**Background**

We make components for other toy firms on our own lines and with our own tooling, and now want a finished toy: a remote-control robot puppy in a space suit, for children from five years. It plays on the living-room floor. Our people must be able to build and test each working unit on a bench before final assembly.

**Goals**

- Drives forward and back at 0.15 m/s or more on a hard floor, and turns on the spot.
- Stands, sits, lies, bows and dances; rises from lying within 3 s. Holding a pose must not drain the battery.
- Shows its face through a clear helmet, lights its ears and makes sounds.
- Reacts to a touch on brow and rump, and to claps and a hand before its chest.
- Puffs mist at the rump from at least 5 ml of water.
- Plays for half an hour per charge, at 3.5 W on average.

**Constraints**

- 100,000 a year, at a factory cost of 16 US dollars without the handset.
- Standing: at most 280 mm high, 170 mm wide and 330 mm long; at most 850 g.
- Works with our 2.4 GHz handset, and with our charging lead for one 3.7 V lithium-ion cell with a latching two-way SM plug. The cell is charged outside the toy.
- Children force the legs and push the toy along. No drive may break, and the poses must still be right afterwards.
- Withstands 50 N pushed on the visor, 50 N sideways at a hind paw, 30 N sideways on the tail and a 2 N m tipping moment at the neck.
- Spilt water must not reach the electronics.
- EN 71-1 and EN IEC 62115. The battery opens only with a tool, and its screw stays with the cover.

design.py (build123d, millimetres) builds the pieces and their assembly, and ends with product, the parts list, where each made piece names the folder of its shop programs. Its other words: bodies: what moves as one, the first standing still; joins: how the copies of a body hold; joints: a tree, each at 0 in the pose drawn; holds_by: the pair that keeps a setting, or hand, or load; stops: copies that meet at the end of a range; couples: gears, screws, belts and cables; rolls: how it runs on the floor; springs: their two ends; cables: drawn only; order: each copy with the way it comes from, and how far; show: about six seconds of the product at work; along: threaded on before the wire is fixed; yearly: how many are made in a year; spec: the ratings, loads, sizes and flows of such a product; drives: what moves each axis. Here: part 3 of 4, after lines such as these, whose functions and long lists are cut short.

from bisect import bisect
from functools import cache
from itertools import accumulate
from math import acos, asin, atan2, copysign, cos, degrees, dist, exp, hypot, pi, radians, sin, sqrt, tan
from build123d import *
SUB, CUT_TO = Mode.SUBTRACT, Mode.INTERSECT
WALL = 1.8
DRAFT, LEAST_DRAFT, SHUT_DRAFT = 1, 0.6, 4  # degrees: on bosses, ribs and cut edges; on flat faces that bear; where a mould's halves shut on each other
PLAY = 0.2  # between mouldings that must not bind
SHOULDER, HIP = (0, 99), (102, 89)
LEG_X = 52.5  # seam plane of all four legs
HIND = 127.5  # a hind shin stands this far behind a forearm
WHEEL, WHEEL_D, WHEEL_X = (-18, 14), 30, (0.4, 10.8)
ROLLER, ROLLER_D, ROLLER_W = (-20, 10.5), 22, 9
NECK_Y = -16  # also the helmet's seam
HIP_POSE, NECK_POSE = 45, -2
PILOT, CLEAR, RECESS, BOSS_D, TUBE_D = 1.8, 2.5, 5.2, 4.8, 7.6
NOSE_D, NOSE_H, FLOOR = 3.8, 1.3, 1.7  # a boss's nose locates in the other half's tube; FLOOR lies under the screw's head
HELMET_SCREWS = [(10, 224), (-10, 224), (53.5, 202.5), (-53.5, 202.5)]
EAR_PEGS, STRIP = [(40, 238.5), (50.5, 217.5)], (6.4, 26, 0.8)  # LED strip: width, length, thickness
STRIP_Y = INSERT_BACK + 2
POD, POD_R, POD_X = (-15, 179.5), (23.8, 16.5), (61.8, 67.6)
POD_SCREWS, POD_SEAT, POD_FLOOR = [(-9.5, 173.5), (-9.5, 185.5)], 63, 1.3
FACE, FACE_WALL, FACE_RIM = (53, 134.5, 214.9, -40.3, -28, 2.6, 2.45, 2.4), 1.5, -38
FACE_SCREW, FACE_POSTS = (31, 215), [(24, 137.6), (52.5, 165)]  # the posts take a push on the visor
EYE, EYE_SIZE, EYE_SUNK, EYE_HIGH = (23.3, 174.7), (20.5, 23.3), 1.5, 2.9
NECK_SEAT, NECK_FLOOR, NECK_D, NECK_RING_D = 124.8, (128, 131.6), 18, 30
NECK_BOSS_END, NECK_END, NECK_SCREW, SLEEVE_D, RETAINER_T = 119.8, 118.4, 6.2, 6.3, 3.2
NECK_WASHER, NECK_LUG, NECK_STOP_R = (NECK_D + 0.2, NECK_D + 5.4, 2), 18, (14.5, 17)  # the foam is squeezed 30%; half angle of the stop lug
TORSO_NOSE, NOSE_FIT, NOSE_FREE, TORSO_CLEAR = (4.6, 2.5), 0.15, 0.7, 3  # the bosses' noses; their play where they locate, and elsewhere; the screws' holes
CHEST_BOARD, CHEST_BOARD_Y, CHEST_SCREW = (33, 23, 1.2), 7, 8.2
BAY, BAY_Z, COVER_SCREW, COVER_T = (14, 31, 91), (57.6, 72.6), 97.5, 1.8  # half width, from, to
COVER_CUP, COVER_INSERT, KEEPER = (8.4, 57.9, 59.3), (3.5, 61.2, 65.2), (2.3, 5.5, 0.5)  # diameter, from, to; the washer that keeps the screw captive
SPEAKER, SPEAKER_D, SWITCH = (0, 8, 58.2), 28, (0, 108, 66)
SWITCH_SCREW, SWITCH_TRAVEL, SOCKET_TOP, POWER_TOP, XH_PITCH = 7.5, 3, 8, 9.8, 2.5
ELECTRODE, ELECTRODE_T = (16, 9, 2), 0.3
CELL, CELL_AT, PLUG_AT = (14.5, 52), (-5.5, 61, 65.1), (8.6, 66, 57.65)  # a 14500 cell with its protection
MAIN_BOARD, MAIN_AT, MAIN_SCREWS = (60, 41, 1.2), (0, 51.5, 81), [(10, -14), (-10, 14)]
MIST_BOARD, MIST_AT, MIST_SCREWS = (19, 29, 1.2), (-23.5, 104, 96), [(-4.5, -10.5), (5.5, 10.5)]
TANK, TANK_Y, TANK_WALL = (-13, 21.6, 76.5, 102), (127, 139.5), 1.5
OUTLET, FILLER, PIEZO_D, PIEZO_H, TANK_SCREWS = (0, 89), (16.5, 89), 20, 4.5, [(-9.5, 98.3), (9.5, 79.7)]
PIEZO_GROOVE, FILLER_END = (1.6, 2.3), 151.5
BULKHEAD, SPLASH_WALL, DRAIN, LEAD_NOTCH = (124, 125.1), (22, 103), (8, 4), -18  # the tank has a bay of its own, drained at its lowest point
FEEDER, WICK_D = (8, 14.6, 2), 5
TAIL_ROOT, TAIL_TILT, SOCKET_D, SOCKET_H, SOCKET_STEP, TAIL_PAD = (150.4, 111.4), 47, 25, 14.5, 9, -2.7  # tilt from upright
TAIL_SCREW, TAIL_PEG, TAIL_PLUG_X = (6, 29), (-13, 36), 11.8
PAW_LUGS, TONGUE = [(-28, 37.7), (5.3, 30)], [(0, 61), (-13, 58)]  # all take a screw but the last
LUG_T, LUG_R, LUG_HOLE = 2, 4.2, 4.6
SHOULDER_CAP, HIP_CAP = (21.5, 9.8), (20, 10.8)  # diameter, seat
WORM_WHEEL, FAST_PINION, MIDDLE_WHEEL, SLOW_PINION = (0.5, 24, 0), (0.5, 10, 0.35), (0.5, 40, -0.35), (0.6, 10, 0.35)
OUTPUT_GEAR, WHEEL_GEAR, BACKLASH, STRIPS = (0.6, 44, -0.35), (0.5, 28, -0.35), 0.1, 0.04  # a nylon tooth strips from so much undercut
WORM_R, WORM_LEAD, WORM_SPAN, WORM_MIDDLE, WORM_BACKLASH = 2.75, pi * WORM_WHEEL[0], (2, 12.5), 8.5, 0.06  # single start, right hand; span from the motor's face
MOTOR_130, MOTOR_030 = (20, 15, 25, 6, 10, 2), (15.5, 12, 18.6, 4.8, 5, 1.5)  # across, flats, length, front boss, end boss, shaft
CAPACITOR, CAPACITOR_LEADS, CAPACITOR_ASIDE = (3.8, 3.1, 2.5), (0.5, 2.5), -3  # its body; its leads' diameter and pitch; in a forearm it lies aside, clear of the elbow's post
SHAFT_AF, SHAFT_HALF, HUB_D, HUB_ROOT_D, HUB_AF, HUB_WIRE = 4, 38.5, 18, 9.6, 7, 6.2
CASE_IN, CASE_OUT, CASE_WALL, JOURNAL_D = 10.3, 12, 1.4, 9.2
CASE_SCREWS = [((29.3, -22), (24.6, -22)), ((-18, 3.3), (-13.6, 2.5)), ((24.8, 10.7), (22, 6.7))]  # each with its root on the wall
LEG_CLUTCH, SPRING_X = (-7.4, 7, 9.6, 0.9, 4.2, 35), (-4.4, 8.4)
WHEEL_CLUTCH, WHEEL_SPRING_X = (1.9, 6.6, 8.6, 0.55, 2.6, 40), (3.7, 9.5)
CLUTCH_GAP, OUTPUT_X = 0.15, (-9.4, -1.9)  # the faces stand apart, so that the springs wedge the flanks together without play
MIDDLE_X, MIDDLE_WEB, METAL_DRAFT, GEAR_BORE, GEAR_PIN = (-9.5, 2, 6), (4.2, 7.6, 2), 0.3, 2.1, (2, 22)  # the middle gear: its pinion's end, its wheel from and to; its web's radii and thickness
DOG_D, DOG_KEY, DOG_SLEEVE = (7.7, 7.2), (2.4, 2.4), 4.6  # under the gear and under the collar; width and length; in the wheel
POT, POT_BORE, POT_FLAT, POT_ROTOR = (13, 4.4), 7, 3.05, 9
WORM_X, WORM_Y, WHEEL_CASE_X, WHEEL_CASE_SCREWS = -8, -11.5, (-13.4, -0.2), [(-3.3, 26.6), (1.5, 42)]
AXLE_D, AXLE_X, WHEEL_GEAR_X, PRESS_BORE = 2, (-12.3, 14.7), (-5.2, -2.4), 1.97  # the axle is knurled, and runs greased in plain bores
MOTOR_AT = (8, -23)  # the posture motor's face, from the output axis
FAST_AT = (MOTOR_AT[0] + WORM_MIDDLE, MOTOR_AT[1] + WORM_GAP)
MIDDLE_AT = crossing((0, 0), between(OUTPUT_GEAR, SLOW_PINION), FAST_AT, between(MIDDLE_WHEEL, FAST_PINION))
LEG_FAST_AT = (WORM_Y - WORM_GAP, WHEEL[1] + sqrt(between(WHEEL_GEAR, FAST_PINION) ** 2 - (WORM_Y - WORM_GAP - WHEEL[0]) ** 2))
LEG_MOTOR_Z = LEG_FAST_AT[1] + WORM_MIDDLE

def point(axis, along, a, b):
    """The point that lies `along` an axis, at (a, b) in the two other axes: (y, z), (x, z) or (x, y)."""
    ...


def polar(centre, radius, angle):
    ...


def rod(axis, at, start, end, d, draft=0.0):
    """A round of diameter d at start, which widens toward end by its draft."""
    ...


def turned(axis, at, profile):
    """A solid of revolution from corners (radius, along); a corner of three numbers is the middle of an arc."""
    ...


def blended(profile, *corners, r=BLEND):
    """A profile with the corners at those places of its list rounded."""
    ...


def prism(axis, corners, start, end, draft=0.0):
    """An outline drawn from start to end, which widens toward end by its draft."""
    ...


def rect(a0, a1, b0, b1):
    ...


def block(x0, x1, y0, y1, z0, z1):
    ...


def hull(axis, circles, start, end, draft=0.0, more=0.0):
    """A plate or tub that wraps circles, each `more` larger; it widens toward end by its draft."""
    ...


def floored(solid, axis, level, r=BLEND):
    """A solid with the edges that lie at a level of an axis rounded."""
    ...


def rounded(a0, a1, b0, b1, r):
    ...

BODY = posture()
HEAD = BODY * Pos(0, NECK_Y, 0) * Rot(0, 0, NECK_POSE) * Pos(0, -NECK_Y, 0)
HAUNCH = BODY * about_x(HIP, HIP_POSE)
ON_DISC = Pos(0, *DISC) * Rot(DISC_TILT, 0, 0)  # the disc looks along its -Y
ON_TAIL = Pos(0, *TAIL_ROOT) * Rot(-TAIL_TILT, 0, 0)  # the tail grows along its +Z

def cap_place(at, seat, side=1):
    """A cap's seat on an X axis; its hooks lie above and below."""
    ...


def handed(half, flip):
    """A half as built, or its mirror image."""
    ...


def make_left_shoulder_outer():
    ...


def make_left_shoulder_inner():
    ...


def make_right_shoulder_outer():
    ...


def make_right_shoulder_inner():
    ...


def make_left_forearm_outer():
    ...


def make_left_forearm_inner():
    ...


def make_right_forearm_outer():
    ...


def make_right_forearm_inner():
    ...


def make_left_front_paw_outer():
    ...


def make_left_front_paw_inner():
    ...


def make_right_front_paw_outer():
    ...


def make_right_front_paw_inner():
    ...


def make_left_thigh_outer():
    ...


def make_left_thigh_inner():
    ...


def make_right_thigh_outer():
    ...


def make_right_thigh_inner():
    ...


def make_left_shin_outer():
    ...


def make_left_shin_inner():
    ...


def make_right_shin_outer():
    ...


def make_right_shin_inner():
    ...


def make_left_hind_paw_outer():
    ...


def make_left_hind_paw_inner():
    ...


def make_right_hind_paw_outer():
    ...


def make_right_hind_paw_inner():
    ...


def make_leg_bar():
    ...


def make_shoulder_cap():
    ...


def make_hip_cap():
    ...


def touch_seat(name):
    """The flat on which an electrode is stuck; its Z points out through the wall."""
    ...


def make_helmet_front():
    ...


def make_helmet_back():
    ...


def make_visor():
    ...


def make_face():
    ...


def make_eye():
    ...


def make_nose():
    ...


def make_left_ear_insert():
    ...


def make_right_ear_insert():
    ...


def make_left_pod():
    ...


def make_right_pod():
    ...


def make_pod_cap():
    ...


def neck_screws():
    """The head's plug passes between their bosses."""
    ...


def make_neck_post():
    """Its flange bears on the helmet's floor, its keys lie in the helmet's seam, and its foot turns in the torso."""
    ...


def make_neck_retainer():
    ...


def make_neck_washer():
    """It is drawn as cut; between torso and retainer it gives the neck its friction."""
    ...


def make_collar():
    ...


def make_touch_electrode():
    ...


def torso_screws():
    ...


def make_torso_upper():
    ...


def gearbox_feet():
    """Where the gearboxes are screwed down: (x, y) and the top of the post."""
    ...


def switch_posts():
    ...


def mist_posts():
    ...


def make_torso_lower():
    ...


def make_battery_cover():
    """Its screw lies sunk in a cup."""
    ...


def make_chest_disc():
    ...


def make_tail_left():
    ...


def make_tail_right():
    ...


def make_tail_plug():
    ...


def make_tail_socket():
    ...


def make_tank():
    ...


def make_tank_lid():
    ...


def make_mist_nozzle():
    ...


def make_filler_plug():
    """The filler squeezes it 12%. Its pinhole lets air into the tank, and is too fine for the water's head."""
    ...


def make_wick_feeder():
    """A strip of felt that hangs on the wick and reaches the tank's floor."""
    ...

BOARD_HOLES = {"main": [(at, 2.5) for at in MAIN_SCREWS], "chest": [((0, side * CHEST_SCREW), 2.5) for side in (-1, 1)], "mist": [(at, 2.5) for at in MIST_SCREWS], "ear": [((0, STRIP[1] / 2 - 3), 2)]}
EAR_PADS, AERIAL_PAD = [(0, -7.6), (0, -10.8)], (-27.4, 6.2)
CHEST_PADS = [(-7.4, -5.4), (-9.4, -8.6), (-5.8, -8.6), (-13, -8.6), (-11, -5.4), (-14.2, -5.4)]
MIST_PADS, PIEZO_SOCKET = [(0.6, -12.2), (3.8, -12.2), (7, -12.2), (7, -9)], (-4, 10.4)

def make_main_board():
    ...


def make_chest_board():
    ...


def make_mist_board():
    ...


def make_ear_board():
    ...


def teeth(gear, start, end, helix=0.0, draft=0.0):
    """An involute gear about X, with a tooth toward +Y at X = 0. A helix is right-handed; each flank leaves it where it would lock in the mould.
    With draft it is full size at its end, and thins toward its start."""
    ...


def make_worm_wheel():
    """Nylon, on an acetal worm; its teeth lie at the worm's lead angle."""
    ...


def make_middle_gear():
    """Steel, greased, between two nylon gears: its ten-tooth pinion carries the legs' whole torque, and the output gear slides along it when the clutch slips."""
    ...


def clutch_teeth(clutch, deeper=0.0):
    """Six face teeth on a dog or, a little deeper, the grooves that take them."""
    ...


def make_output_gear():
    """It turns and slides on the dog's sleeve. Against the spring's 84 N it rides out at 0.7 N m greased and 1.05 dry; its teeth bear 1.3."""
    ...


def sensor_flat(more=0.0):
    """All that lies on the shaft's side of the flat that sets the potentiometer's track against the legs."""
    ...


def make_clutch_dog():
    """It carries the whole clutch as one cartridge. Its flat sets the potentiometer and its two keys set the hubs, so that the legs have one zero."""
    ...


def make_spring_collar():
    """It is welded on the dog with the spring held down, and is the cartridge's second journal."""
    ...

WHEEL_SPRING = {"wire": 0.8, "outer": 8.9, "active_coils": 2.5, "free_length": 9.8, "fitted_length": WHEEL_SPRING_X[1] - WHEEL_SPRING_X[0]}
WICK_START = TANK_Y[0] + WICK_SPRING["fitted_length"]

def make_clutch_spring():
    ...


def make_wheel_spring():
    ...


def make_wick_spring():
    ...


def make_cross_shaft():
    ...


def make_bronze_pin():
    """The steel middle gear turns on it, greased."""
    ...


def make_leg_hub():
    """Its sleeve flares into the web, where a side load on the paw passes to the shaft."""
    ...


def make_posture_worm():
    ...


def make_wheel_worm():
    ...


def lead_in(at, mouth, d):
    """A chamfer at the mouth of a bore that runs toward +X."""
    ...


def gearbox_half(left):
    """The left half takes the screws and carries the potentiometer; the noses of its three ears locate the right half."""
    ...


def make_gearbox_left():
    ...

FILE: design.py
def make_gearbox_right():
    return handed(gearbox_half(False), True)


WHEEL_POCKET = [(*WHEEL, 7.5), (WORM_Y, LEG_MOTOR_Z - WORM_SPAN[1] + 3, 3.8), (WORM_Y, LEG_MOTOR_Z - 5, 3.7), (*LEG_FAST_AT, 6.9)]


def wheel_motor_room():
    across, flats, length, _, end, _ = MOTOR_030
    ends = rect(-30, 10, LEG_MOTOR_Z - 0.1, LEG_MOTOR_Z + length + 0.1)
    between_flats = prism("X", ends, WORM_X, WORM_X + flats / 2 + 0.05, -LEAST_DRAFT) + prism("X", ends, WORM_X, WORM_X - flats / 2 - 0.05, -LEAST_DRAFT)
    return [rod("Z", (WORM_X, WORM_Y), 20, 60, across + 0.2) & between_flats, rod("Z", (WORM_X, WORM_Y), LEG_MOTOR_Z - 2.5, LEG_MOTOR_Z + length + 3, end + 0.1)]


@cache
def wheel_case(outer):
    """One half of a wheel drive's case, in the left leg; a strap of the outer half lies on the motor's flat."""
    way, top = 1 if outer else -1, WHEEL_CASE_X[outer]
    across, flats, length = MOTOR_030[:3]
    cradle = rounded(WORM_Y - across / 2 - 0.1, WORM_Y + across / 2 + 0.1, LEG_MOTOR_Z - 0.1, LEG_MOTOR_Z + length + 0.1, 0.1)
    strap = rounded(WORM_Y - across / 2 + 0.1, WORM_Y + across / 2 - 0.1, LEG_MOTOR_Z + 9, LEG_MOTOR_Z + 14, 0.1)
    with BuildPart() as pocket:
        add(floored(hull("X", WHEEL_POCKET, floor := top - 1.4 * way, WORM_X - way, DRAFT), "X", floor, 0.6))
        if not outer:
            add(rod("X", LEG_FAST_AT, WORM_X - 1.8, -20, 4.4), mode=SUB)
    with BuildPart() as case:
        add([hull("X", WHEEL_POCKET, top, WORM_X, DRAFT, 1.15), hull("X", cradle, WORM_X + 3.6 * way, WORM_X, DRAFT, 1.4)])
        add([hull("X", [(*at, 2.9), (at[0] - 5.5, at[1], 2.9)], WORM_X, WORM_X + 1.5 * way) for at in WHEEL_CASE_SCREWS])
        if outer:
            add([hull("X", strap, WORM_X + flats / 2 + 1.4, WORM_X, DRAFT, 1.4), rod("X", LEG_FAST_AT, top - 0.5, top + 0.35, 3.4)])
        add([pocket.part, *wheel_motor_room(), *(rod("X", at, -15, 0, CLEAR) for at in WHEEL_CASE_SCREWS)], mode=SUB)
        add(rod("X", WHEEL, WHEEL_GEAR_X[outer] + PLAY * way, top - 0.5 * way, 4.2, DRAFT))  # the gear runs between two bosses, clear of its gate's scar
        add([rod("X", WHEEL, -12.5, 1, AXLE_D + 0.1), rod("X", LEG_FAST_AT, -12.5, -0.45, 2.05)], mode=SUB)
    return case.part


def make_left_wheel_case_outer():
    return handed(wheel_case(True), False)


def make_left_wheel_case_inner():
    return handed(wheel_case(False), False)


def make_right_wheel_case_outer():
    return handed(wheel_case(True), True)


def make_right_wheel_case_inner():
    return handed(wheel_case(False), True)


def make_wheel_gear():
    with BuildPart() as gear:
        add(teeth(WHEEL_GEAR, *WHEEL_GEAR_X))
        add(rod("X", (0, 0), -6, 0, PRESS_BORE), mode=SUB)
    return gear.part


def axle_profile():
    (start, end), r = AXLE_X, AXLE_D / 2
    return [(0, start), (r - 0.2, start), (r, start + 0.3), (r, end - 0.3), (r - 0.2, end), (0, end)]


def make_wheel_axle():
    with BuildPart() as axle:
        add(turned("X", (0, 0), axle_profile()))
    return axle.part


RIM_D, TYRE_STRETCH = 24, 0.6


def rim_keys(more=0.0):
    return [block(sum(WHEEL_X) / 2 - 2.8 - more, sum(WHEEL_X) / 2 + 2.8 + more, RIM_D / 2 - 0.5, RIM_D / 2 + 0.8, -0.8, 0.8).rotate(Axis.X, 60 * k) for k in range(6)]


def disc_wheel(start, end, d, bore):
    """A rim and a hub joined by a web in the middle."""
    middle, r = (start + end) / 2, d / 2
    side = lambda x, web: blended([(bore / 2, x), (2.4, x), (2.5, web), (r - 1.7, web), (r - 1.6, x), (r - 0.1, x)], 2, 3)
    return turned("X", (0, 0), side(start, middle - 0.8) + [(r, middle)] + side(end, middle + 0.8)[::-1])


def make_wheel_dog():
    face, _, r, *_ = WHEEL_CLUTCH
    with BuildPart() as dog:
        add([rod("X", (0, 0), WHEEL_X[0], face, 2 * r), rod("X", (0, 0), face, WHEEL_SPRING_X[1] - 1.6, DOG_SLEEVE), *clutch_teeth(WHEEL_CLUTCH)])
        add([rod("X", (0, 0), 0, WHEEL_X[1], PRESS_BORE), lead_in((0, 0), WHEEL_X[0], PRESS_BORE)], mode=SUB)
    return dog.part


def make_wheel_rim():
    """It turns on the dog's sleeve. Pushed by hand it rides out against the spring's 14 N at 0.11 N m greased and 0.16 dry; the gears bear 0.19."""
    (start, end), (seat, collar), face = WHEEL_X, WHEEL_SPRING_X, WHEEL_CLUTCH[0] + CLUTCH_GAP
    r, bore = RIM_D / 2, DOG_SLEEVE / 2 + 0.08
    with BuildPart() as rim:
        add(turned("X", (0, 0), [(bore, face), (r - 1.7, face), (r - 1.6, start), (r - 0.1, start), (r, (start + end) / 2), (r - 0.1, end), (r - 1.5, end), (r - 1.7, seat),
                                 (3.5, seat), (3.45, collar - 1.6), (bore + 0.05, collar - 1.6)]))
        add(rim_keys())
        add(clutch_teeth(WHEEL_CLUTCH, 0.1), mode=SUB)
    return rim.part


def make_wheel_collar():
    """It is pressed on the axle until it meets the dog."""
    seat = WHEEL_SPRING_X[1]
    with BuildPart() as collar:
        add([rod("X", (0, 0), seat - 1.6, seat, DOG_SLEEVE - 0.2), rod("X", (0, 0), seat, WHEEL_X[1], WHEEL_SPRING["outer"] + 0.7)])
        add([rod("X", (0, 0), 0, WHEEL_X[1] + 1, PRESS_BORE), lead_in((0, 0), seat - 1.6, PRESS_BORE - 0.2)], mode=SUB)
    return collar.part


def make_tyre():
    (start, end), r = WHEEL_X, WHEEL_D / 2
    with BuildPart() as tyre:
        add(turned("X", (0, 0), [((RIM_D - TYRE_STRETCH) / 2, start), (r - 0.5, start), (r, start + 0.5), (r, end - 0.5), (r - 0.5, end), ((RIM_D - TYRE_STRETCH) / 2, end)]))
        add(rim_keys(4) + [block(start - 1, end + 1, r - 0.6, r + 1, -0.5, 0.5).rotate(Axis.X, 12 * k) for k in range(30)], mode=SUB)
    return tyre.part


def make_roller():
    with BuildPart() as roller:
        add(disc_wheel(-ROLLER_W / 2, ROLLER_W / 2, ROLLER_D, 2.2))
    return roller.part


# ---------------------------------------------------------------- bought parts

def make_screw(d, length):
    """A pan-head tapping screw with a cross recess."""
    head, high, tip = {2.3: (4.4, 1.91, 1.84), 2.6: (4.9, 2.16, 2.08)}[d]
    with BuildPart() as screw:
        add(turned("Z", (0, 0), [(0, -length), (0.25, -length), (d / 2, tip - length), (d / 2, 0), (head / 2, 0), (head / 2, high * 0.58), (head / 3, high), (0, high)]))
        add([block(-1.1, 1.1, -0.25, 0.25, 0.8, 3), block(-0.25, 0.25, -1.1, 1.1, 0.8, 3)], mode=SUB)
    return screw.part


def make_cover_screw():
    """ISO 7045 M2.5 x 8."""
    with BuildPart() as screw:
        add(turned("Z", (0, 0), [(0, -8), (0.95, -8), (1.25, -7.7), (1.25, 0), (2.5, 0), (2.5, 0.9), (1.45, 2.1), (0, 2.1)]))
        add([block(-1.2, 1.2, -0.25, 0.25, 0.9, 3), block(-0.25, 0.25, -1.2, 1.2, 0.9, 3)], mode=SUB)
    return screw.part


def make_ring(bore, d, start, end):
    with BuildPart() as ring:
        add(rod("Z", (0, 0), start, end, d))
        add(rod("Z", (0, 0), start - 1, end + 1, bore), mode=SUB)
    return ring.part


def make_pin(length):
    with BuildPart() as pin:
        Cylinder(1, length, align=(Align.CENTER, Align.CENTER, Align.MIN))
        chamfer(pin.edges().filter_by(GeomType.CIRCLE), 0.2)
    return pin.part


def make_cable_sleeve():
    """It keeps the head's leads together where they twist."""
    with BuildPart() as sleeve:
        add(rod("Z", (0, NECK_Y), NECK_END - RETAINER_T, NECK_FLOOR[1], SLEEVE_D))
        add(rod("Z", (0, NECK_Y), 110, 140, SLEEVE_D - 1), mode=SUB)
    return sleeve.part


def make_motor_can(motor):
    """Its face lies on Z = 0; two solder tags stand out of its end boss."""
    across, flats, length, front, end, shaft = motor
    with BuildPart() as can:
        add(floored(rod("Z", (0, 0), -length, 0, across), "Z", 0, 0.5) & block(-across, across, -flats / 2, flats / 2, -length, 0))
        add([rod("Z", (0, 0), -1, 1.4, front), rod("Z", (0, 0), 1 - length, -length - 2, end)])
        add([block(side * (end / 2 - 0.9), side * (end / 2 - 0.6), -0.6, 0.6, -length - 1, -length - 4) for side in (-1, 1)])
        add(rod("Z", (0, 0), -length, 2, shaft + 0.06), mode=SUB)
    return can.part


def make_motor_shaft(motor):
    with BuildPart() as shaft:
        add(rod("Z", (0, 0), 0.05 - motor[2], WORM_SPAN[1] - 1.5, motor[5]))
    return shaft.part


def make_capacitor(motor):
    """It is soldered across a motor's tags, and keeps the brushes' noise off the leads."""
    (wide, high, thick), (lead, pitch), length, r = CAPACITOR, CAPACITOR_LEADS, motor[2], motor[4] / 2
    x, y, z = CAPACITOR_ASIDE * (motor == MOTOR_030), -r - PLAY, -length - 3.2
    with BuildPart() as capacitor:
        with Locations((x, y - high / 2, z)):
            Box(wide, high, thick)
        fillet(capacitor.edges(), 0.8)
        for side in (-1, 1):
            root, bead = Vector(x + side * pitch / 2, y - lead, z), Vector(side * (r - 0.75), -1, z)
            add([Solid.make_cylinder(lead / 2, (bead - root).length, Plane(root, z_dir=bead - root)), rod("Y", (bead.X, z), bead.Y - 0.4, bead.Y + 0.4, 2 * lead)])
    return capacitor.part


def make_sensor_body():
    with BuildPart() as body:
        add([hull("X", rounded(-POT[0] / 2, POT[0] / 2, -POT[0] / 2, POT[0] / 2, 0.5), CASE_OUT, CASE_OUT + POT[1])])
        add([block(CASE_OUT + 3, CASE_OUT + 3.4, POT[0] / 2 - 1, POT[0] / 2 + 3, z - 0.4, z + 0.4) for z in (-2.5, 0, 2.5)])
        add(rod("X", (0, 0), 0, 20, POT_ROTOR + 0.1), mode=SUB)
    return body.part


def make_sensor_rotor():
    with BuildPart() as rotor:
        add(rod("X", (0, 0), CASE_OUT + 0.1, CASE_OUT + POT[1], POT_ROTOR))
        add(rod("X", (0, 0), 0, 20, POT_BORE) & sensor_flat(0.005), mode=SUB)
    return rotor.part


def make_switch_body():
    with BuildPart() as body:
        add([block(-9.75, 9.75, -2.9, 2.9, 0, 0.4), block(-5.2, 5.2, -2.9, 2.9, 0, 5), *(block(x - 0.25, x + 0.25, -0.8, 0.8, 4, 7.5) for x in (-3, 0, 3))])
        add([block(-1.5 - SWITCH_TRAVEL, 1.5, -1.55, 1.55, -1, 3).moved(Pos(SWITCH_TRAVEL / 2, 0, 0)), *(rod("Z", (x, 0), -1, 1, CLEAR) for x in (-SWITCH_SCREW, SWITCH_SCREW))], mode=SUB)
    return body.part


def make_switch_knob():
    with BuildPart() as knob:
        add(block(-1.5, 1.5, -1.5, 1.5, -10, 2.95))
    return knob.part


def make_cell():
    with BuildPart() as cell:
        Cylinder(CELL[0] / 2, CELL[1])
        fillet(cell.edges().filter_by(GeomType.CIRCLE), 0.8)
    return cell.part


def make_cell_plug():
    """The cell's latching plug in its mate."""
    with BuildPart() as plug:
        add([block(-4, 4, -12, 12, 0, 6), block(-1.5, 1.5, -6, 7, 5, 8.5)])
    return plug.part


def make_speaker():
    with BuildPart() as speaker:
        r = SPEAKER_D / 2
        add(turned("Z", (0, 0), [(0, 1), (r - 1.5, 0.4), (r - 1.5, 0), (r, 0), (r, 2.2), (8.5, 3), (8.5, 5), (0, 5)]))
        add(block(-4, 4, 8, 12, 2, 3.4))
    return speaker.part


def make_piezo_disc():
    with BuildPart() as disc:
        add(rod("Z", (0, 0), *PIEZO_GROOVE, 16))
    return disc.part


def make_piezo_seal():
    with BuildPart() as seal:
        add(turned("Z", (0, 0), [(4, 0), (PIEZO_D / 2, 0), (PIEZO_D / 2, PIEZO_H), (4, PIEZO_H), (4, PIEZO_GROOVE[1]), (8, PIEZO_GROOVE[1]), (8, PIEZO_GROOVE[0]), (4, PIEZO_GROOVE[0])]))
        add(block(-1.2, 1.2, 7, 11, PIEZO_GROOVE[0] - 0.2, PIEZO_GROOVE[1] + 0.2), mode=SUB)  # the leads pass here
    return seal.part


def make_wick():
    """Its spring holds it on the piezo disc."""
    with BuildPart() as wick:
        add(rod("Y", OUTLET, WICK_START, TANK_Y[1] + PIEZO_GROOVE[0], WICK_D))
    return wick.part


def make_socket(ways):
    """A JST PH header with its plug in it."""
    with BuildPart() as header:
        add([block(-ways - 0.95, ways + 0.95, -2.25, 2.25, 0, 6), block(-ways - 0.4, ways + 0.4, -1.7, 1.7, 5, SOCKET_TOP), block(-0.8, 0.8, -2.25, 0, 5, SOCKET_TOP - 0.6)])
    return header.part


def make_power_socket(ways):
    """A JST XH header with its plug in it."""
    pin = XH_PITCH * (ways - 1) / 2
    with BuildPart() as header:
        add([block(-pin - 2.45, pin + 2.45, -3.4, 2.35, 0, 7), block(-pin - 1.6, pin + 1.6, -2.4, 1.7, 6, POWER_TOP), block(-pin - 0.75, pin + 0.75, 0, 2.35, 6, POWER_TOP - 0.8)])
    return header.part


# ---------------------------------------------------------------- places

LEFT, RIGHT = Pos(LEG_X, 0, 0), Pos(-LEG_X, 0, 0)
OVER = Rot(0, 180, 0)  # a piece that is the same on both sides is turned over for the right
SIDES = [LEFT, RIGHT]
BEHIND = Pos(0, HIND, 0)
CASES = [BODY * Pos(0, *SHOULDER), BODY * Pos(0, *HIP) * Rot(180, 0, 0)]
OUTPUT_TURN = [0, HIP_POSE]
TAIL_AT = BODY * ON_TAIL * Pos(0, 0, SOCKET_H)
MAIN_TOP = MAIN_AT[2] + MAIN_BOARD[2]


def facing(axis, at, seat, way):
    """A place on a seat, with Z pointing one way along an axis."""
    return Plane(point(axis, seat, *at), z_dir=point(axis, way, 0, 0)).location


def on_legs(at, x, way=1):
    """The same place in the left and the right leg, x outward of the seam."""
    return [facing("X", at, side * (LEG_X + x), side * way) for side in (1, -1)]


def meshing(a, a_at, a_turn, b, b_at):
    """The turn of gear b that lays its gap on gear a's tooth."""
    line = degrees(atan2(b_at[1] - a_at[1], b_at[0] - a_at[0]))
    return line + 180 + 180 / b[1] + (line - a_turn) * a[1] / b[1]


def worm_turn(side, off):
    """The turn of a worm whose wheel lies at `side` degrees round it, with a tooth `off` degrees further along."""
    return side - 180 - 360 * WORM_MIDDLE / WORM_LEAD - off * WORM_WHEEL[1]


MIDDLE_TURN = [meshing(OUTPUT_GEAR, (0, 0), turn, SLOW_PINION, MIDDLE_AT) for turn in OUTPUT_TURN]
FAST_TURN = [meshing(MIDDLE_WHEEL, MIDDLE_AT, turn, FAST_PINION, FAST_AT) for turn in MIDDLE_TURN]
LEG_FAST_TURN = meshing(WHEEL_GEAR, WHEEL, 0, FAST_PINION, LEG_FAST_AT)
OUTPUTS = [case * Rot(turn, 0, 0) for case, turn in zip(CASES, OUTPUT_TURN)]
MOTORS = [case * Pos(0, *MOTOR_AT) * Rot(-90, 0, 0) for case in CASES]
LEG_MOTORS = [BODY * Pos(side * (LEG_X + WORM_X), WORM_Y, LEG_MOTOR_Z) * Rot(180, 0, 0) for side in (1, -1)]
WHEELS = [BODY * LEFT * Pos(0, *WHEEL), BODY * RIGHT * Pos(0, *WHEEL) * OVER]
SHANKS = [BODY, HAUNCH * BEHIND]
EAR_BOARD_Z = EAR_PEGS[0][1] - BOARD_HOLES["ear"][0][0][1]
EAR_BOARDS = [HEAD * Pos(side * EAR_PEGS[0][0], STRIP_Y + STRIP[2], EAR_BOARD_Z) * Rot(90, 0, 0) for side in (1, -1)]
CHEST_BOARD_AT = BODY * ON_DISC * Pos(0, CHEST_BOARD_Y + CHEST_BOARD[2], 0) * Rot(90, 0, 0)
PIEZO_AT = BODY * Pos(OUTLET[0], TANK_Y[1], OUTLET[1]) * Rot(-90, 0, 0) * Rot(0, 0, 180)
MIST_BOARD_AT = BODY * Pos(*MIST_AT)

# Sockets on the main board: reference, kind, place and turn
XH_WAYS = {"Power": 2, "Switch": 3}  # the switch's plug has a third, empty way, so that it cannot change places with the cell's
WAYS = {**XH_WAYS, "Two-way": 2, "Four-way": 4, "Five-way": 5, "Six-way": 6}
SOCKETS = {"cell": ("J1", "Power", (2.9, -16), 0), "speaker": ("J2", "Two-way", (-5.4, -17), 0), "left wheel": ("J3", "Two-way", (26.3, 1.4), 90), "right wheel": ("J4", "Two-way", (26.3, -5.6), 90),
           "front drive": ("J5", "Five-way", (26.3, 11.5), 90), "chest": ("J6", "Six-way", (-16.6, -17), 0), "rear drive": ("J7", "Five-way", (17, 17), 180), "head": ("J8", "Five-way", (-26, -3), 270),
           "mist": ("J9", "Four-way", (-21.5, 17), 0), "switch": ("J10", "Switch", (10.05, -7.2), 0), "rump": ("J12", "Two-way", (-3.2, 17.4), 0)}


def sockets(kind):
    on_main = [BODY * Pos(MAIN_AT[0] + x, MAIN_AT[1] + y, MAIN_TOP) * Rot(0, 0, turn) for _, its, (x, y), turn in SOCKETS.values() if its == kind]
    return on_main + [MIST_BOARD_AT * Pos(*PIEZO_SOCKET, MIST_BOARD[2])] * (kind == "Two-way")


# Tapping screws, by what they hold
SHORT_SCREWS = {
    "main board": [BODY * Pos(MAIN_AT[0] + x, MAIN_AT[1] + y, MAIN_TOP) for x, y in MAIN_SCREWS],
    "mist board": [BODY * Pos(*at, z + MIST_BOARD[2]) for at, z in mist_posts()],
    "chest board": [CHEST_BOARD_AT * Pos(*at, 0) * OVER for at, _ in BOARD_HOLES["chest"]],
    "switch": [BODY * Pos(*at, z + 0.4) for at, z in switch_posts()]}
LONG_SCREWS = {
    "face": [HEAD * facing("Y", (side * FACE_SCREW[0], FACE_SCREW[1]), FACE_RIM + FACE_WALL, 1) for side in (1, -1)],
    "nozzle": [BODY * facing("Y", at, TANK_Y[1] + PIEZO_H + 1, 1) for at in TANK_SCREWS],
    "wheel cases": [BODY * on_legs(at, WORM_X + 1.5)[k] for k in (0, 1) for at in WHEEL_CASE_SCREWS],
    "shanks": [shank * on_legs(at, -LUG_T - NOSE_H - FLOOR, -1)[k] for shank in SHANKS for k in (0, 1) for at in PAW_LUGS + TONGUE[:1]],
    "helmet": [HEAD * facing("Y", at, NECK_Y + NOSE_H + FLOOR, 1) for at in HELMET_SCREWS],
    "pods": [HEAD * facing("X", at, side * (POD_SEAT + 0.4), side) for side in (1, -1) for at in POD_SCREWS],
    "neck": [HEAD * facing("Z", at, NECK_END - RETAINER_T, -1) for at in neck_screws()],
    "torso": [BODY * facing("Z", at, seam - TORSO_NOSE[1] - FLOOR, -1) for at, seam in torso_screws()],
    "gearboxes": [case * facing("X", at, -NOSE_H - FLOOR, -1) for case in CASES for at, _ in CASE_SCREWS],
    "feet": [BODY * Pos(*at, z + 2) for at, z in gearbox_feet()],
    "tail": [TAIL_AT * facing("X", TAIL_SCREW, -NOSE_H - FLOOR, -1)]}
BIG_SCREWS = {
    "hubs": [BODY * place for at in (SHOULDER, HIP) for place in on_legs(at, WALL)],
    "tail": [BODY * ON_TAIL * facing("Z", (0, 0), TAIL_PAD - 0.5, -1)]}


def all_of(screws):
    return [place for places in screws.values() for place in places]


if __name__ == "__main__":
    shoulder_cap, hip_cap, leg_bar, pod_cap, eye, electrode = make_shoulder_cap(), make_hip_cap(), make_leg_bar(), make_pod_cap(), make_eye(), make_touch_electrode()
    gearbox_left, gearbox_right, worm_wheel, middle_gear, output_gear = make_gearbox_left(), make_gearbox_right(), make_worm_wheel(), make_middle_gear(), make_output_gear()
    clutch_dog, clutch_spring, spring_collar, cross_shaft, leg_hub = make_clutch_dog(), make_clutch_spring(), make_spring_collar(), make_cross_shaft(), make_leg_hub()
    posture_worm, wheel_worm, wheel_gear, wheel_axle, wheel_rim = make_posture_worm(), make_wheel_worm(), make_wheel_gear(), make_wheel_axle(), make_wheel_rim()
    wheel_dog, wheel_spring, wheel_collar = make_wheel_dog(), make_wheel_spring(), make_wheel_collar()
    tyre, roller, ear_board, sensor_body, sensor_rotor = make_tyre(), make_roller(), make_ear_board(), make_sensor_body(), make_sensor_rotor()
    posture_motor, posture_shaft, wheel_motor, wheel_shaft = make_motor_can(MOTOR_130), make_motor_shaft(MOTOR_130), make_motor_can(MOTOR_030), make_motor_shaft(MOTOR_030)
    posture_capacitor, wheel_capacitor = make_capacitor(MOTOR_130), make_capacitor(MOTOR_030)
    gear_pin, bronze_pin, short_pin, roller_pin = make_pin(GEAR_PIN[1]), make_bronze_pin(), make_pin(12), make_pin(20)
    power_socket, switch_socket = make_power_socket(XH_WAYS["Power"]), make_power_socket(XH_WAYS["Switch"])
    socket_2, socket_4, socket_5, socket_6 = make_socket(2), make_socket(4), make_socket(5), make_socket(6)
    short_screw, long_screw, big_screw = make_screw(2.3, 6), make_screw(2.3, 8), make_screw(2.6, 10)
    assembly = Compound(children=[
        BODY * make_torso_lower(),  # Torso lower-1
        BODY * make_torso_upper(),  # Torso upper-1
        BODY * make_battery_cover(),  # Battery cover-1
        BODY * facing("Z", (0, COVER_SCREW), COVER_CUP[1], -1) * make_cover_screw(),  # Cover screw-1
        BODY * Pos(0, COVER_SCREW, COVER_CUP[2]) * make_ring(*KEEPER[:2], 0, KEEPER[2]),  # Retaining washer-1
        BODY * Pos(0, COVER_SCREW, COVER_INSERT[2]) * make_ring(2.5, COVER_INSERT[0], COVER_INSERT[1] - COVER_INSERT[2], 0),  # Cover insert-1
        BODY * ON_DISC * make_chest_disc(),  # Chest disc-1
        BODY * make_collar(),  # Collar-1
        BODY * ON_TAIL * make_tail_socket(),  # Tail socket-1
        TAIL_AT * make_tail_left(),  # Tail left-1
        TAIL_AT * make_tail_right(),  # Tail right-1
        TAIL_AT * facing("X", TAIL_SCREW, -TAIL_PLUG_X, -1) * make_tail_plug(),  # Tail plug-1

        BODY * ON_TAIL * Pos(0, 0, TAIL_PAD - 0.5) * make_ring(2.7, 6, 0, 0.5),  # Tail washer-1
        HEAD * make_helmet_front(),  # Helmet front-1
        HEAD * make_helmet_back(),  # Helmet back-1
        HEAD * make_visor(),  # Visor-1
        HEAD * make_face(),  # Face-1
        HEAD * eye,  # Eye-1
        HEAD * Pos(0, 0, 2 * EYE[1]) * OVER * eye,  # Eye-2
        HEAD * make_nose(),  # Nose-1
        HEAD * make_left_ear_insert(),  # Left ear insert-1
        HEAD * make_right_ear_insert(),  # Right ear insert-1
        *[place * ear_board for place in EAR_BOARDS],  # Ear board
        HEAD * make_left_pod(),  # Left pod-1
        HEAD * make_right_pod(),  # Right pod-1
        *[HEAD * cap_place(POD, POD_SEAT + 0.4, side) * pod_cap for side in (1, -1)],  # Pod cap
        HEAD * make_neck_post(),  # Neck post-1
        HEAD * make_neck_retainer(),  # Neck retainer-1
        HEAD * make_cable_sleeve(),  # Cable sleeve-1
        HEAD * Pos(0, NECK_Y, (NECK_END + NECK_BOSS_END - NECK_WASHER[2]) / 2) * make_neck_washer(),  # Neck washer-1
        HEAD * touch_seat("brow") * OVER * electrode,  # Touch electrode-1
        BODY * touch_seat("rump") * OVER * electrode,  # Touch electrode-2
        BODY * LEFT * make_left_shoulder_outer(),  # Left shoulder outer-1
        BODY * LEFT * make_left_shoulder_inner(),  # Left shoulder inner-1
        BODY * RIGHT * make_right_shoulder_outer(),  # Right shoulder outer-1
        BODY * RIGHT * make_right_shoulder_inner(),  # Right shoulder inner-1
        BODY * LEFT * make_left_forearm_outer(),  # Left forearm outer-1
        BODY * LEFT * make_left_forearm_inner(),  # Left forearm inner-1
        BODY * RIGHT * make_right_forearm_outer(),  # Right forearm outer-1
        BODY * RIGHT * make_right_forearm_inner(),  # Right forearm inner-1
        BODY * LEFT * make_left_front_paw_outer(),  # Left front paw outer-1
        BODY * LEFT * make_left_front_paw_inner(),  # Left front paw inner-1
        BODY * RIGHT * make_right_front_paw_outer(),  # Right front paw outer-1
        BODY * RIGHT * make_right_front_paw_inner(),  # Right front paw inner-1
        HAUNCH * LEFT * make_left_thigh_outer(),  # Left thigh outer-1
        HAUNCH * LEFT * make_left_thigh_inner(),  # Left thigh inner-1
        HAUNCH * RIGHT * make_right_thigh_outer(),  # Right thigh outer-1
        HAUNCH * RIGHT * make_right_thigh_inner(),  # Right thigh inner-1
        HAUNCH * BEHIND * LEFT * make_left_shin_outer(),  # Left shin outer-1
        HAUNCH * BEHIND * LEFT * make_left_shin_inner(),  # Left shin inner-1
        HAUNCH * BEHIND * RIGHT * make_right_shin_outer(),  # Right shin outer-1
        HAUNCH * BEHIND * RIGHT * make_right_shin_inner(),  # Right shin inner-1
        HAUNCH * BEHIND * LEFT * make_left_hind_paw_outer(),  # Left hind paw outer-1
        HAUNCH * BEHIND * LEFT * make_left_hind_paw_inner(),  # Left hind paw inner-1
        HAUNCH * BEHIND * RIGHT * make_right_hind_paw_outer(),  # Right hind paw outer-1
        HAUNCH * BEHIND * RIGHT * make_right_hind_paw_inner(),  # Right hind paw inner-1
        *[shank * side * leg_bar for shank in SHANKS for side in SIDES],  # Leg bar
        *[BODY * cap_place(SHOULDER, LEG_X + SHOULDER_CAP[1], side) * shoulder_cap for side in (1, -1)],  # Shoulder cap
        *[HAUNCH * cap_place(HIP, LEG_X + HIP_CAP[1], side) * hip_cap for side in (1, -1)],  # Hip cap
        *[HAUNCH * BEHIND * side * Pos(0, *ROLLER) * roller for side in SIDES],  # Roller
        *[HAUNCH * BEHIND * place * roller_pin for place in on_legs(ROLLER, -10)],  # Roller pin
        *[case * gearbox_left for case in CASES],  # Gearbox left
        *[case * gearbox_right for case in CASES],  # Gearbox right
        *[place * posture_motor for place in MOTORS],  # Posture motor
        *[place * posture_shaft for place in MOTORS],  # Posture motor shaft
        *[place * posture_capacitor for place in MOTORS],  # Posture capacitor
        *[place * Rot(0, 0, worm_turn(270, turn + 90)) * posture_worm for place, turn in zip(MOTORS, FAST_TURN)],  # Posture worm
        *[case * Pos(0, *FAST_AT) * Rot(turn, 0, 0) * worm_wheel for case, turn in zip(CASES, FAST_TURN)],  # Worm wheel
        BODY * LEFT * Pos(WORM_X, *LEG_FAST_AT) * Rot(LEG_FAST_TURN, 0, 0) * worm_wheel,  # Worm wheel-3
        BODY * RIGHT * Pos(-WORM_X, *LEG_FAST_AT) * Rot(LEG_FAST_TURN, 0, 0) * OVER * worm_wheel,  # Worm wheel-4
        *[case * Pos(0, *MIDDLE_AT) * Rot(turn, 0, 0) * middle_gear for case, turn in zip(CASES, MIDDLE_TURN)],  # Middle gear
        *[case * facing("X", FAST_AT, -GEAR_PIN[1] / 2, 1) * gear_pin for case in CASES],  # Gear pin
        *[case * facing("X", MIDDLE_AT, -GEAR_PIN[1] / 2, 1) * bronze_pin for case in CASES],  # Bronze pin
        *[place * output_gear for place in OUTPUTS],  # Output gear
        *[place * clutch_dog for place in OUTPUTS],  # Clutch dog
        *[place * facing("X", (0, 0), SPRING_X[0], 1) * clutch_spring for place in OUTPUTS],  # Clutch spring
        *[place * spring_collar for place in OUTPUTS],  # Spring collar
        *[place * cross_shaft for place in OUTPUTS],  # Cross shaft
        *[case * sensor_body for case in CASES],  # Angle sensor
        *[place * sensor_rotor for place in OUTPUTS],  # Angle sensor rotor
        *[place * turn * leg_hub for place in OUTPUTS for turn in (Rot(0, 0, 0), Rot(0, 0, 180))],  # Leg hub
        BODY * LEFT * make_left_wheel_case_outer(),  # Left wheel case outer-1
        BODY * LEFT * make_left_wheel_case_inner(),  # Left wheel case inner-1
        BODY * RIGHT * make_right_wheel_case_outer(),  # Right wheel case outer-1
        BODY * RIGHT * make_right_wheel_case_inner(),  # Right wheel case inner-1
        *[place * Rot(0, 0, 90) * wheel_motor for place in LEG_MOTORS],  # Wheel motor
        *[place * wheel_shaft for place in LEG_MOTORS],  # Wheel motor shaft
        *[place * Rot(0, 0, 90) * wheel_capacitor for place in LEG_MOTORS],  # Wheel capacitor
        *[place * Rot(0, 0, worm_turn(90, -LEG_FAST_TURN)) * wheel_worm for place in LEG_MOTORS],  # Wheel worm
        *[BODY * place * short_pin for place in on_legs(LEG_FAST_AT, -12.5)],  # Short pin
        *[place * wheel_gear for place in WHEELS],  # Wheel gear
        *[place * wheel_axle for place in WHEELS],  # Wheel axle
        *[place * wheel_dog for place in WHEELS],  # Wheel dog
        *[place * wheel_rim for place in WHEELS],  # Wheel rim
        *[place * facing("X", (0, 0), WHEEL_SPRING_X[0], 1) * wheel_spring for place in WHEELS],  # Wheel spring
        *[place * wheel_collar for place in WHEELS],  # Wheel collar
        *[place * tyre for place in WHEELS],  # Tyre
        BODY * make_tank(),  # Tank-1
        BODY * make_tank_lid(),  # Tank lid-1
        BODY * make_mist_nozzle(),  # Mist nozzle-1
        BODY * facing("Y", FILLER, FILLER_END, 1) * make_filler_plug(),  # Filler plug-1
        PIEZO_AT * make_piezo_seal(),  # Piezo seal-1
        PIEZO_AT * make_piezo_disc(),  # Piezo disc-1
        BODY * make_wick(),  # Wick-1
        BODY * Pos(OUTLET[0], WICK_START + FEEDER[2] + 0.3, OUTLET[1]) * Rot(90, 0, 0) * make_wick_feeder(),  # Wick feeder-1
        BODY * facing("Y", OUTLET, TANK_Y[0], 1) * make_wick_spring(),  # Wick spring-1
        BODY * Pos(*MAIN_AT) * make_main_board(),  # Main board-1
        CHEST_BOARD_AT * make_chest_board(),  # Chest board-1
        MIST_BOARD_AT * make_mist_board(),  # Mist board-1
        *[place * power_socket for place in sockets("Power")],  # Power socket
        *[place * switch_socket for place in sockets("Switch")],  # Switch socket
        *[place * socket_2 for place in sockets("Two-way")],  # Two-way socket
        *[place * socket_4 for place in sockets("Four-way")],  # Four-way socket
        *[place * socket_5 for place in sockets("Five-way")],  # Five-way socket
        *[place * socket_6 for place in sockets("Six-way")],  # Six-way socket
        BODY * Pos(*SPEAKER) * make_speaker(),  # Speaker-1
        BODY * Pos(*SWITCH) * make_switch_body(),  # Power switch-1
        BODY * Pos(*SWITCH) * Pos(SWITCH_TRAVEL / 2, 0, 0) * make_switch_knob(),  # Switch knob-1
        BODY * Pos(*CELL_AT) * Rot(90, 0, 0) * make_cell(),  # Cell-1
        BODY * Pos(*PLUG_AT) * make_cell_plug(),  # Cell plug-1
        *[place * short_screw for place in all_of(SHORT_SCREWS)],  # Short screw
        *[place * long_screw for place in all_of(LONG_SCREWS)],  # Long screw
        *[place * big_screw for place in all_of(BIG_SCREWS)],  # Hub screw
    ])


# ---------------------------------------------------------------- the product

FRAMES = {"torso": BODY, "head": HEAD, "front legs": BODY}
X_AXIS = [1, 0, 0]


def spot(frame, *at):
    return [round(c, 3) for c in (frame * Pos(*at)).position]


def way(frame, *along):
    return [round(a - b, 4) for a, b in zip((frame * Pos(*along)).position, frame.position)]


def copies(name, *numbers):
    return [f"{name}-{n}" for n in numbers]


def screws(what, start=0, count=None, kind=None):
    """The names of the screws that hold something."""
    name, table = next((n, t) for n, t in (("Short screw", SHORT_SCREWS), ("Long screw", LONG_SCREWS), ("Hub screw", BIG_SCREWS)) if what in t and kind in (None, n))
    first = 1 + sum(len(table[k]) for k in list(table)[:list(table).index(what)]) + start
    return copies(name, *range(first, first + (count or len(table[what]))))


def halves(side, *parts):
    return [f"{side} {part} {half}-1" for part in parts for half in ("inner", "outer")]


def made(material, finish, *names):
    return {name: {"folder": name.lower().replace(" ", "_"), "material": material, "finish": finish} for name in names}


def legs(*parts):
    return [name[:-2] for side in ("Left", "Right") for name in halves(side, *parts)]


def bought(what, grams, material, finish):
    return {"bought": what, "grams": grams, "material": material, "finish": finish}


def hinge(name, on, frame, at, along=(1, 0, 0), **more):
    return {"name": name, "type": "hinge", "on": on, "moves": more.pop("moves", name), "at": spot(frame, *at), "axis": way(frame, *along), **more}


def put(names, along=None, travel=40, frame=BODY):
    step = {"put": [names] if isinstance(names, str) else names}
    return {**step, "from": way(frame, *along), "travel": travel} if along else step


def group(name, *steps):
    return {"group": name, "steps": list(steps)}


def wire(d, colour, *route):
    """A lead through points (x, y, z) of the standing pose; a body's name holds for the points after it."""
    body, stops = "torso", []
    for item in route:
        if isinstance(item, str):
            body = item
        else:
            stops.append((body, Vector(spot(FRAMES[body], *item))))
    legs = [(b[1] - a[1]).normalized() for a, b in zip(stops, stops[1:])]
    ways = [(a + b).normalized() for a, b in zip(legs[:1] + legs, legs + legs[-1:])]
    return {"d": d, "finish": f"{colour} plastic", "through": [[body, [round(c, 2) for c in at], [round(c, 3) for c in to]] for (body, at), to in zip(stops, ways)]}


def into(socket, pin):
    """The last two points of a lead that comes down into a plug on the main board."""
    _, kind, (x, y), turn = SOCKETS[socket]
    pitch, top = (XH_PITCH, POWER_TOP) if kind in XH_WAYS else (2, SOCKET_TOP)
    at = polar((MAIN_AT[0] + x, MAIN_AT[1] + y), pitch * (pin - (WAYS[kind] + 1) / 2), turn)
    return (*at, MAIN_TOP + top + 3), (*at, MAIN_TOP + top)


def on_mist_board(x, y, high=0.0):
    return MIST_AT[0] + x, MIST_AT[1] + y, MIST_AT[2] + MIST_BOARD[2] + high


def beside(route, dx, dy, dz):
    return [p if isinstance(p, str) else (p[0] + dx, p[1] + dy, p[2] + dz) for p in route]


def flipped(route, side):
    return [p if isinstance(p, str) else (side * p[0], *p[1:]) for p in route]


TWIN = [(1, -1, "red"), (2, 1, "black")]  # pin, side and colour of the two leads of a pair
THREE = [(3, -1, "orange"), (4, 0, "white"), (5, 1, "brown")]
TAG_Z, HUB_WIRE_Z = LEG_MOTOR_Z + MOTOR_030[2] + 3, SHOULDER[1] - HUB_WIRE - 0.1
UP_THE_LEG = [(45, -3, 54), (47, 4.5, 56), (51, 6.4, 63), (LEG_X, 6, 70), (LEG_X, 6, 79), (50.5, 3, 88), (45, 0, HUB_WIRE_Z), (41, 0, HUB_WIRE_Z), (34, 0, HUB_WIRE_Z)]
DOWN_THE_NECK = ["head", (0, NECK_Y, 142), (0, NECK_Y, 130), (0, NECK_Y, 114), "torso", (-6, -17, 108.8), (-17, -11, 107.6), (-22, 6, 114), (-24, 30, 113)]
# The leads of the upper torso each lie in a loop, long enough to plug them in with the shell held 70 above the lower one.
HEAD_LOOP = [(-17, 44, 112), (0, 50, 113), (14, 56, 112), (13, 65, 110), (-2, 65, 108), (-18, 57, 104)]
RUMP_LOOP = [(3, 66, 118), (12, 58, 117), (22, 48, 110), (18, 36, 108), (4, 33, 108), (-10, 40, 107), (-12, 52, 106), (-7, 62, 100)]


def harness():
    leads = []
    for pin, s, colour in TWIN:
        leads += [
            wire(1.1, colour, (CELL_AT[0], CELL_AT[1] - CELL[1] / 2, CELL_AT[2] + 2 * s), *beside([(-2, 32.8, 65), (4, 33.5, 64), (8.6, 41, 62), (8.6, 50, 61)], 0, 0, 1.3 * s), (8.6, 54, 60.7 + 1.25 * s)),
            wire(1.1, colour, *beside([(8.6, 78, 60.7), (8.6, 82, 61), (8.6, 86, 65), (8.6, 82, 69.3), (8.6, 60, 69.5), (9, 38, 68), (9.2, 31, 71.5), (9.6, 28.8, 79), (10, 28.8, 91), (7, 31, 98)], 0.65 * s, 0, 0), *into("cell", pin)),
            wire(1.1, "red", (-1.5 - 1.5 * s, SWITCH[1] - 0.8, SWITCH[2] + 6.4), *beside([(-6, 106.5, 73), (-14, 104, 73), (-14, 96, 75), (-14, 84, 77.5), (-13.7, 76, 82), (-13.7, 73.5, 93), (-8, 62, 98), (6, 49, 100)], 0, 0, -0.7 * s), *into("switch", 2 + s)),
            wire(1, colour, (4.25 * s, -20.6, 76), (4.25 * s + 2, -24 + s, 76.5), *beside([(13, -23, 78), (16, -14, 80), (16, 10, 82), (17, 24, 86), (18.5, 28.5, 95), (21, 50, 101)], 0, 0, 0.6 * s), *into("front drive", pin)),
            wire(1, colour, (4.25 * s, 122.4, 112), (4.25 * s + 2, 122.6, 114.5 - 1.2 * s), *beside([(12, 122.6, 114), (17, 114, 108), (17, 90, 103), (16, 76, 100)], 0, 0, 0.6 * s), *into("rear drive", pin)),
            wire(0.8, colour, (2.5 * s, SPEAKER[1] + 11, SPEAKER[2] + 3.4), *beside([(-4, 24, 64), (-12, 26.5, 67), (-14, 27.3, 76), (-14, 28, 90), (-13.6, 31, 95), (-9, 33, 96)], 0, 0.5 * s, 0), *into("speaker", pin)),
            wire(0.8, colour, *beside([(0, 141.45, 97), (0, 141.45, 101), (-4, 140.5, 105), (-14, 136, 104), (LEAD_NOTCH, 131, 101), (LEAD_NOTCH, 126.5, SPLASH_WALL[1] - 0.5),
                                       (LEAD_NOTCH, 123, SPLASH_WALL[1] - 0.5), (-19.5, 120, 106), (-24, 116.5, 110.5)], 0.45 * s, 0, 0), *(on_mist_board(PIEZO_SOCKET[0] + s, PIEZO_SOCKET[1], SOCKET_TOP + up) for up in (3, 0)))]
        for side, name in ((1, "left wheel"), (-1, "right wheel")):
            route = ["front legs", (LEG_X + WORM_X, WORM_Y + 1.75 * s, TAG_Z), *beside(UP_THE_LEG, 0, 0.45 * s, 0.3 * s), "torso", *beside([(26, 14, 84), (26.5, 27, 94)], 0.5 * s, 0, 0)]
            ear = ["head", (EAR_PEGS[0][0], STRIP_Y + STRIP[2], EAR_BOARD_Z + EAR_PADS[pin - 1][1]), (38 + s, -16 - s, 215 - s), (28 + s, NECK_Y, 195)]
            across = beside([(-18, 37, 102), (18, 42, 102)], 0, 0.5 * s, 0) if side < 0 else beside([(24, 44, 99)], 0.5 * s, 0, 0)
            leads += [wire(0.8, colour, *flipped(route, side), *across, *into(name, pin)),
                      wire(0.8, colour, *flipped(ear, side), *beside(DOWN_THE_NECK + HEAD_LOOP, side * 0.6, 0.6 * s, 0), *into("head", pin + 1 - side))]
    for pin, s, colour in THREE:
        leads += [wire(0.8, colour, (15.2, 9.5, SHOULDER[1] + 2.5 * s), (15.6, 18, 100 + s), (18.5, 32, 102 + s), (22, 57, 103 + s), *into("front drive", pin)),
                  wire(0.8, colour, (15.2, 92.5, HIP[1] + 2.5 * s), (16, 85, 91 + s), (15, 75, 97 + s), *into("rear drive", pin))]
    for k, colour in enumerate(("red", "black", "white", "green", "blue", "grey")):
        pad = lambda off: tuple((ON_DISC * Pos(CHEST_PADS[k][0], CHEST_BOARD_Y + CHEST_BOARD[2] + off, CHEST_PADS[k][1])).position)
        leads.append(wire(0.8, colour, pad(0), pad(2), *beside([(-15, -21, 85), (-18, -10, 84), (-18, 14, 85), (-17.5, 25, 95), (-17, 31, 99)], 0, 0, 0.85 * (k - 2)), *into("chest", k + 1)))
        if k < 4:
            leads.append(wire(0.9, colour, on_mist_board(*MIST_PADS[k]), on_mist_board(*MIST_PADS[k], 3), (-24 + 1.6 * k, 84, 103), (-24.5 + 2 * k, 73, 99), *into("mist", k + 1)))
    joint = lambda name: [tuple((touch_seat(name) * Pos(0, 0, -ELECTRODE_T - off)).position) for off in (0, 2)]
    return leads + [
        wire(0.8, "yellow", "head", *joint("brow"), (0, -55, 213), (2, -46, 219.5), (3.5, -37, 222), (3, -27, 216), (1, -19, 170), *beside(DOWN_THE_NECK + HEAD_LOOP, 0, -1.6, 0), *into("head", 5)),
        wire(0.8, "yellow", *joint("rump"), *RUMP_LOOP, *into("rump", 1)),
        wire(0.8, "white", *((MAIN_AT[0] + AERIAL_PAD[0] + dx, MAIN_AT[1] + AERIAL_PAD[1], MAIN_TOP + dz) for dx, dz in ((0, 0), (0.5, 15), (4, 30))))]  # the aerial, a quarter wave


def gearbox_steps(n):
    back = (-1, 0, 0)
    return [group(f"posture motor {n}", put([f"Posture motor-{n}", f"Posture motor shaft-{n}"]), put(f"Posture worm-{n}", (0, 0, 1), 20, MOTORS[n - 1]), put(f"Posture capacitor-{n}", (0, -1, 0), 15, MOTORS[n - 1])),
            group(f"clutch {n}", put(f"Clutch dog-{n}"), *(put(f"{name}-{n}", X_AXIS) for name in ("Output gear", "Clutch spring", "Spring collar")), put(f"Cross shaft-{n}", back, 80)),
            group(f"gearbox {n}", put(f"Gearbox left-{n}"), put(f"Gear pin-{n}", back), put(f"Bronze pin-{n}", back), put(f"Middle gear-{n}", back), put(f"Worm wheel-{n}", back),
                  put(f"@posture motor {n}", back), put(f"@clutch {n}", back, 70), put(f"Gearbox right-{n}", back, 50), put(screws("gearboxes", 3 * n - 3, 3), back),
                  put([f"Angle sensor-{n}", f"Angle sensor rotor-{n}"], X_AXIS), put(f"Leg hub-{2 * n - 1}", X_AXIS), put(f"Leg hub-{2 * n}", back))]


def leg_steps(n):
    side, out, back = ("Left", "Right")[n - 1], (3 - 2 * n, 0, 0), (2 * n - 3, 0, 0)
    part = lambda name: put(f"{side} {name}-1", out)
    return [group(f"wheel motor {n}", put([f"Wheel motor-{n}", f"Wheel motor shaft-{n}"]), put(f"Wheel worm-{n}", (0, 0, -1), 20), put(f"Wheel capacitor-{n}", X_AXIS, 15)),
            group(f"axle {n}", put(f"Wheel axle-{n}"), put(f"Wheel gear-{n}", back, 20)),
            group(f"wheel {n}", put(f"Wheel rim-{n}"), put(f"Tyre-{n}", out, 20)),
            group(f"wheel drive {n}", put(f"{side} wheel case inner-1"), put(f"Short pin-{n}", out), put(f"Worm wheel-{n + 2}", out), put(f"@wheel motor {n}", out), put(f"@axle {n}", out),
                  part("wheel case outer"), *(put(name, out, 20) for name in (f"Wheel dog-{n}", f"@wheel {n}", f"Wheel spring-{n}", f"Wheel collar-{n}"))),
            group(f"front leg {n}", put(f"{side} forearm inner-1"), part("front paw inner"), put(f"@wheel drive {n}", out), put(screws("wheel cases", 2 * n - 2, 2), out),
                  *map(part, ("shoulder inner", "shoulder outer", "front paw outer", "forearm outer")), put(screws("shanks", 3 * n - 3, 3), back), put(f"Leg bar-{n}", (0, -1, 0), 15)),
            group(f"hind leg {n}", put(f"{side} shin inner-1"), part("hind paw inner"), put(f"Roller pin-{n}", out), put(f"Roller-{n}", out),
                  *map(part, ("thigh inner", "thigh outer", "hind paw outer", "shin outer")), put(screws("shanks", 3 * n + 3, 3), back), put(f"Leg bar-{n + 2}", (0, -1, 0), 15, HAUNCH))]


def leg_fitting(end, first_screw, cap_name):
    return [step for n, out in ((1, X_AXIS), (2, (-1, 0, 0))) for step in (put(f"@{end} leg {n}", out), put(screws("hubs", first_screw + n - 1, 1), out), put(f"{cap_name}-{n}", out, 15))]


UP, DOWN, AHEAD, ASTERN = (0, 0, 1), (0, 0, -1), (0, -1, 0), (0, 1, 0)
PIEZO_PLUG = f"Two-way socket-{len(sockets('Two-way'))}"
MAIN_SOCKETS = [name for kind in WAYS for name in copies(f"{kind} socket", *range(1, len(sockets(kind)) + 1)) if name != PIEZO_PLUG]
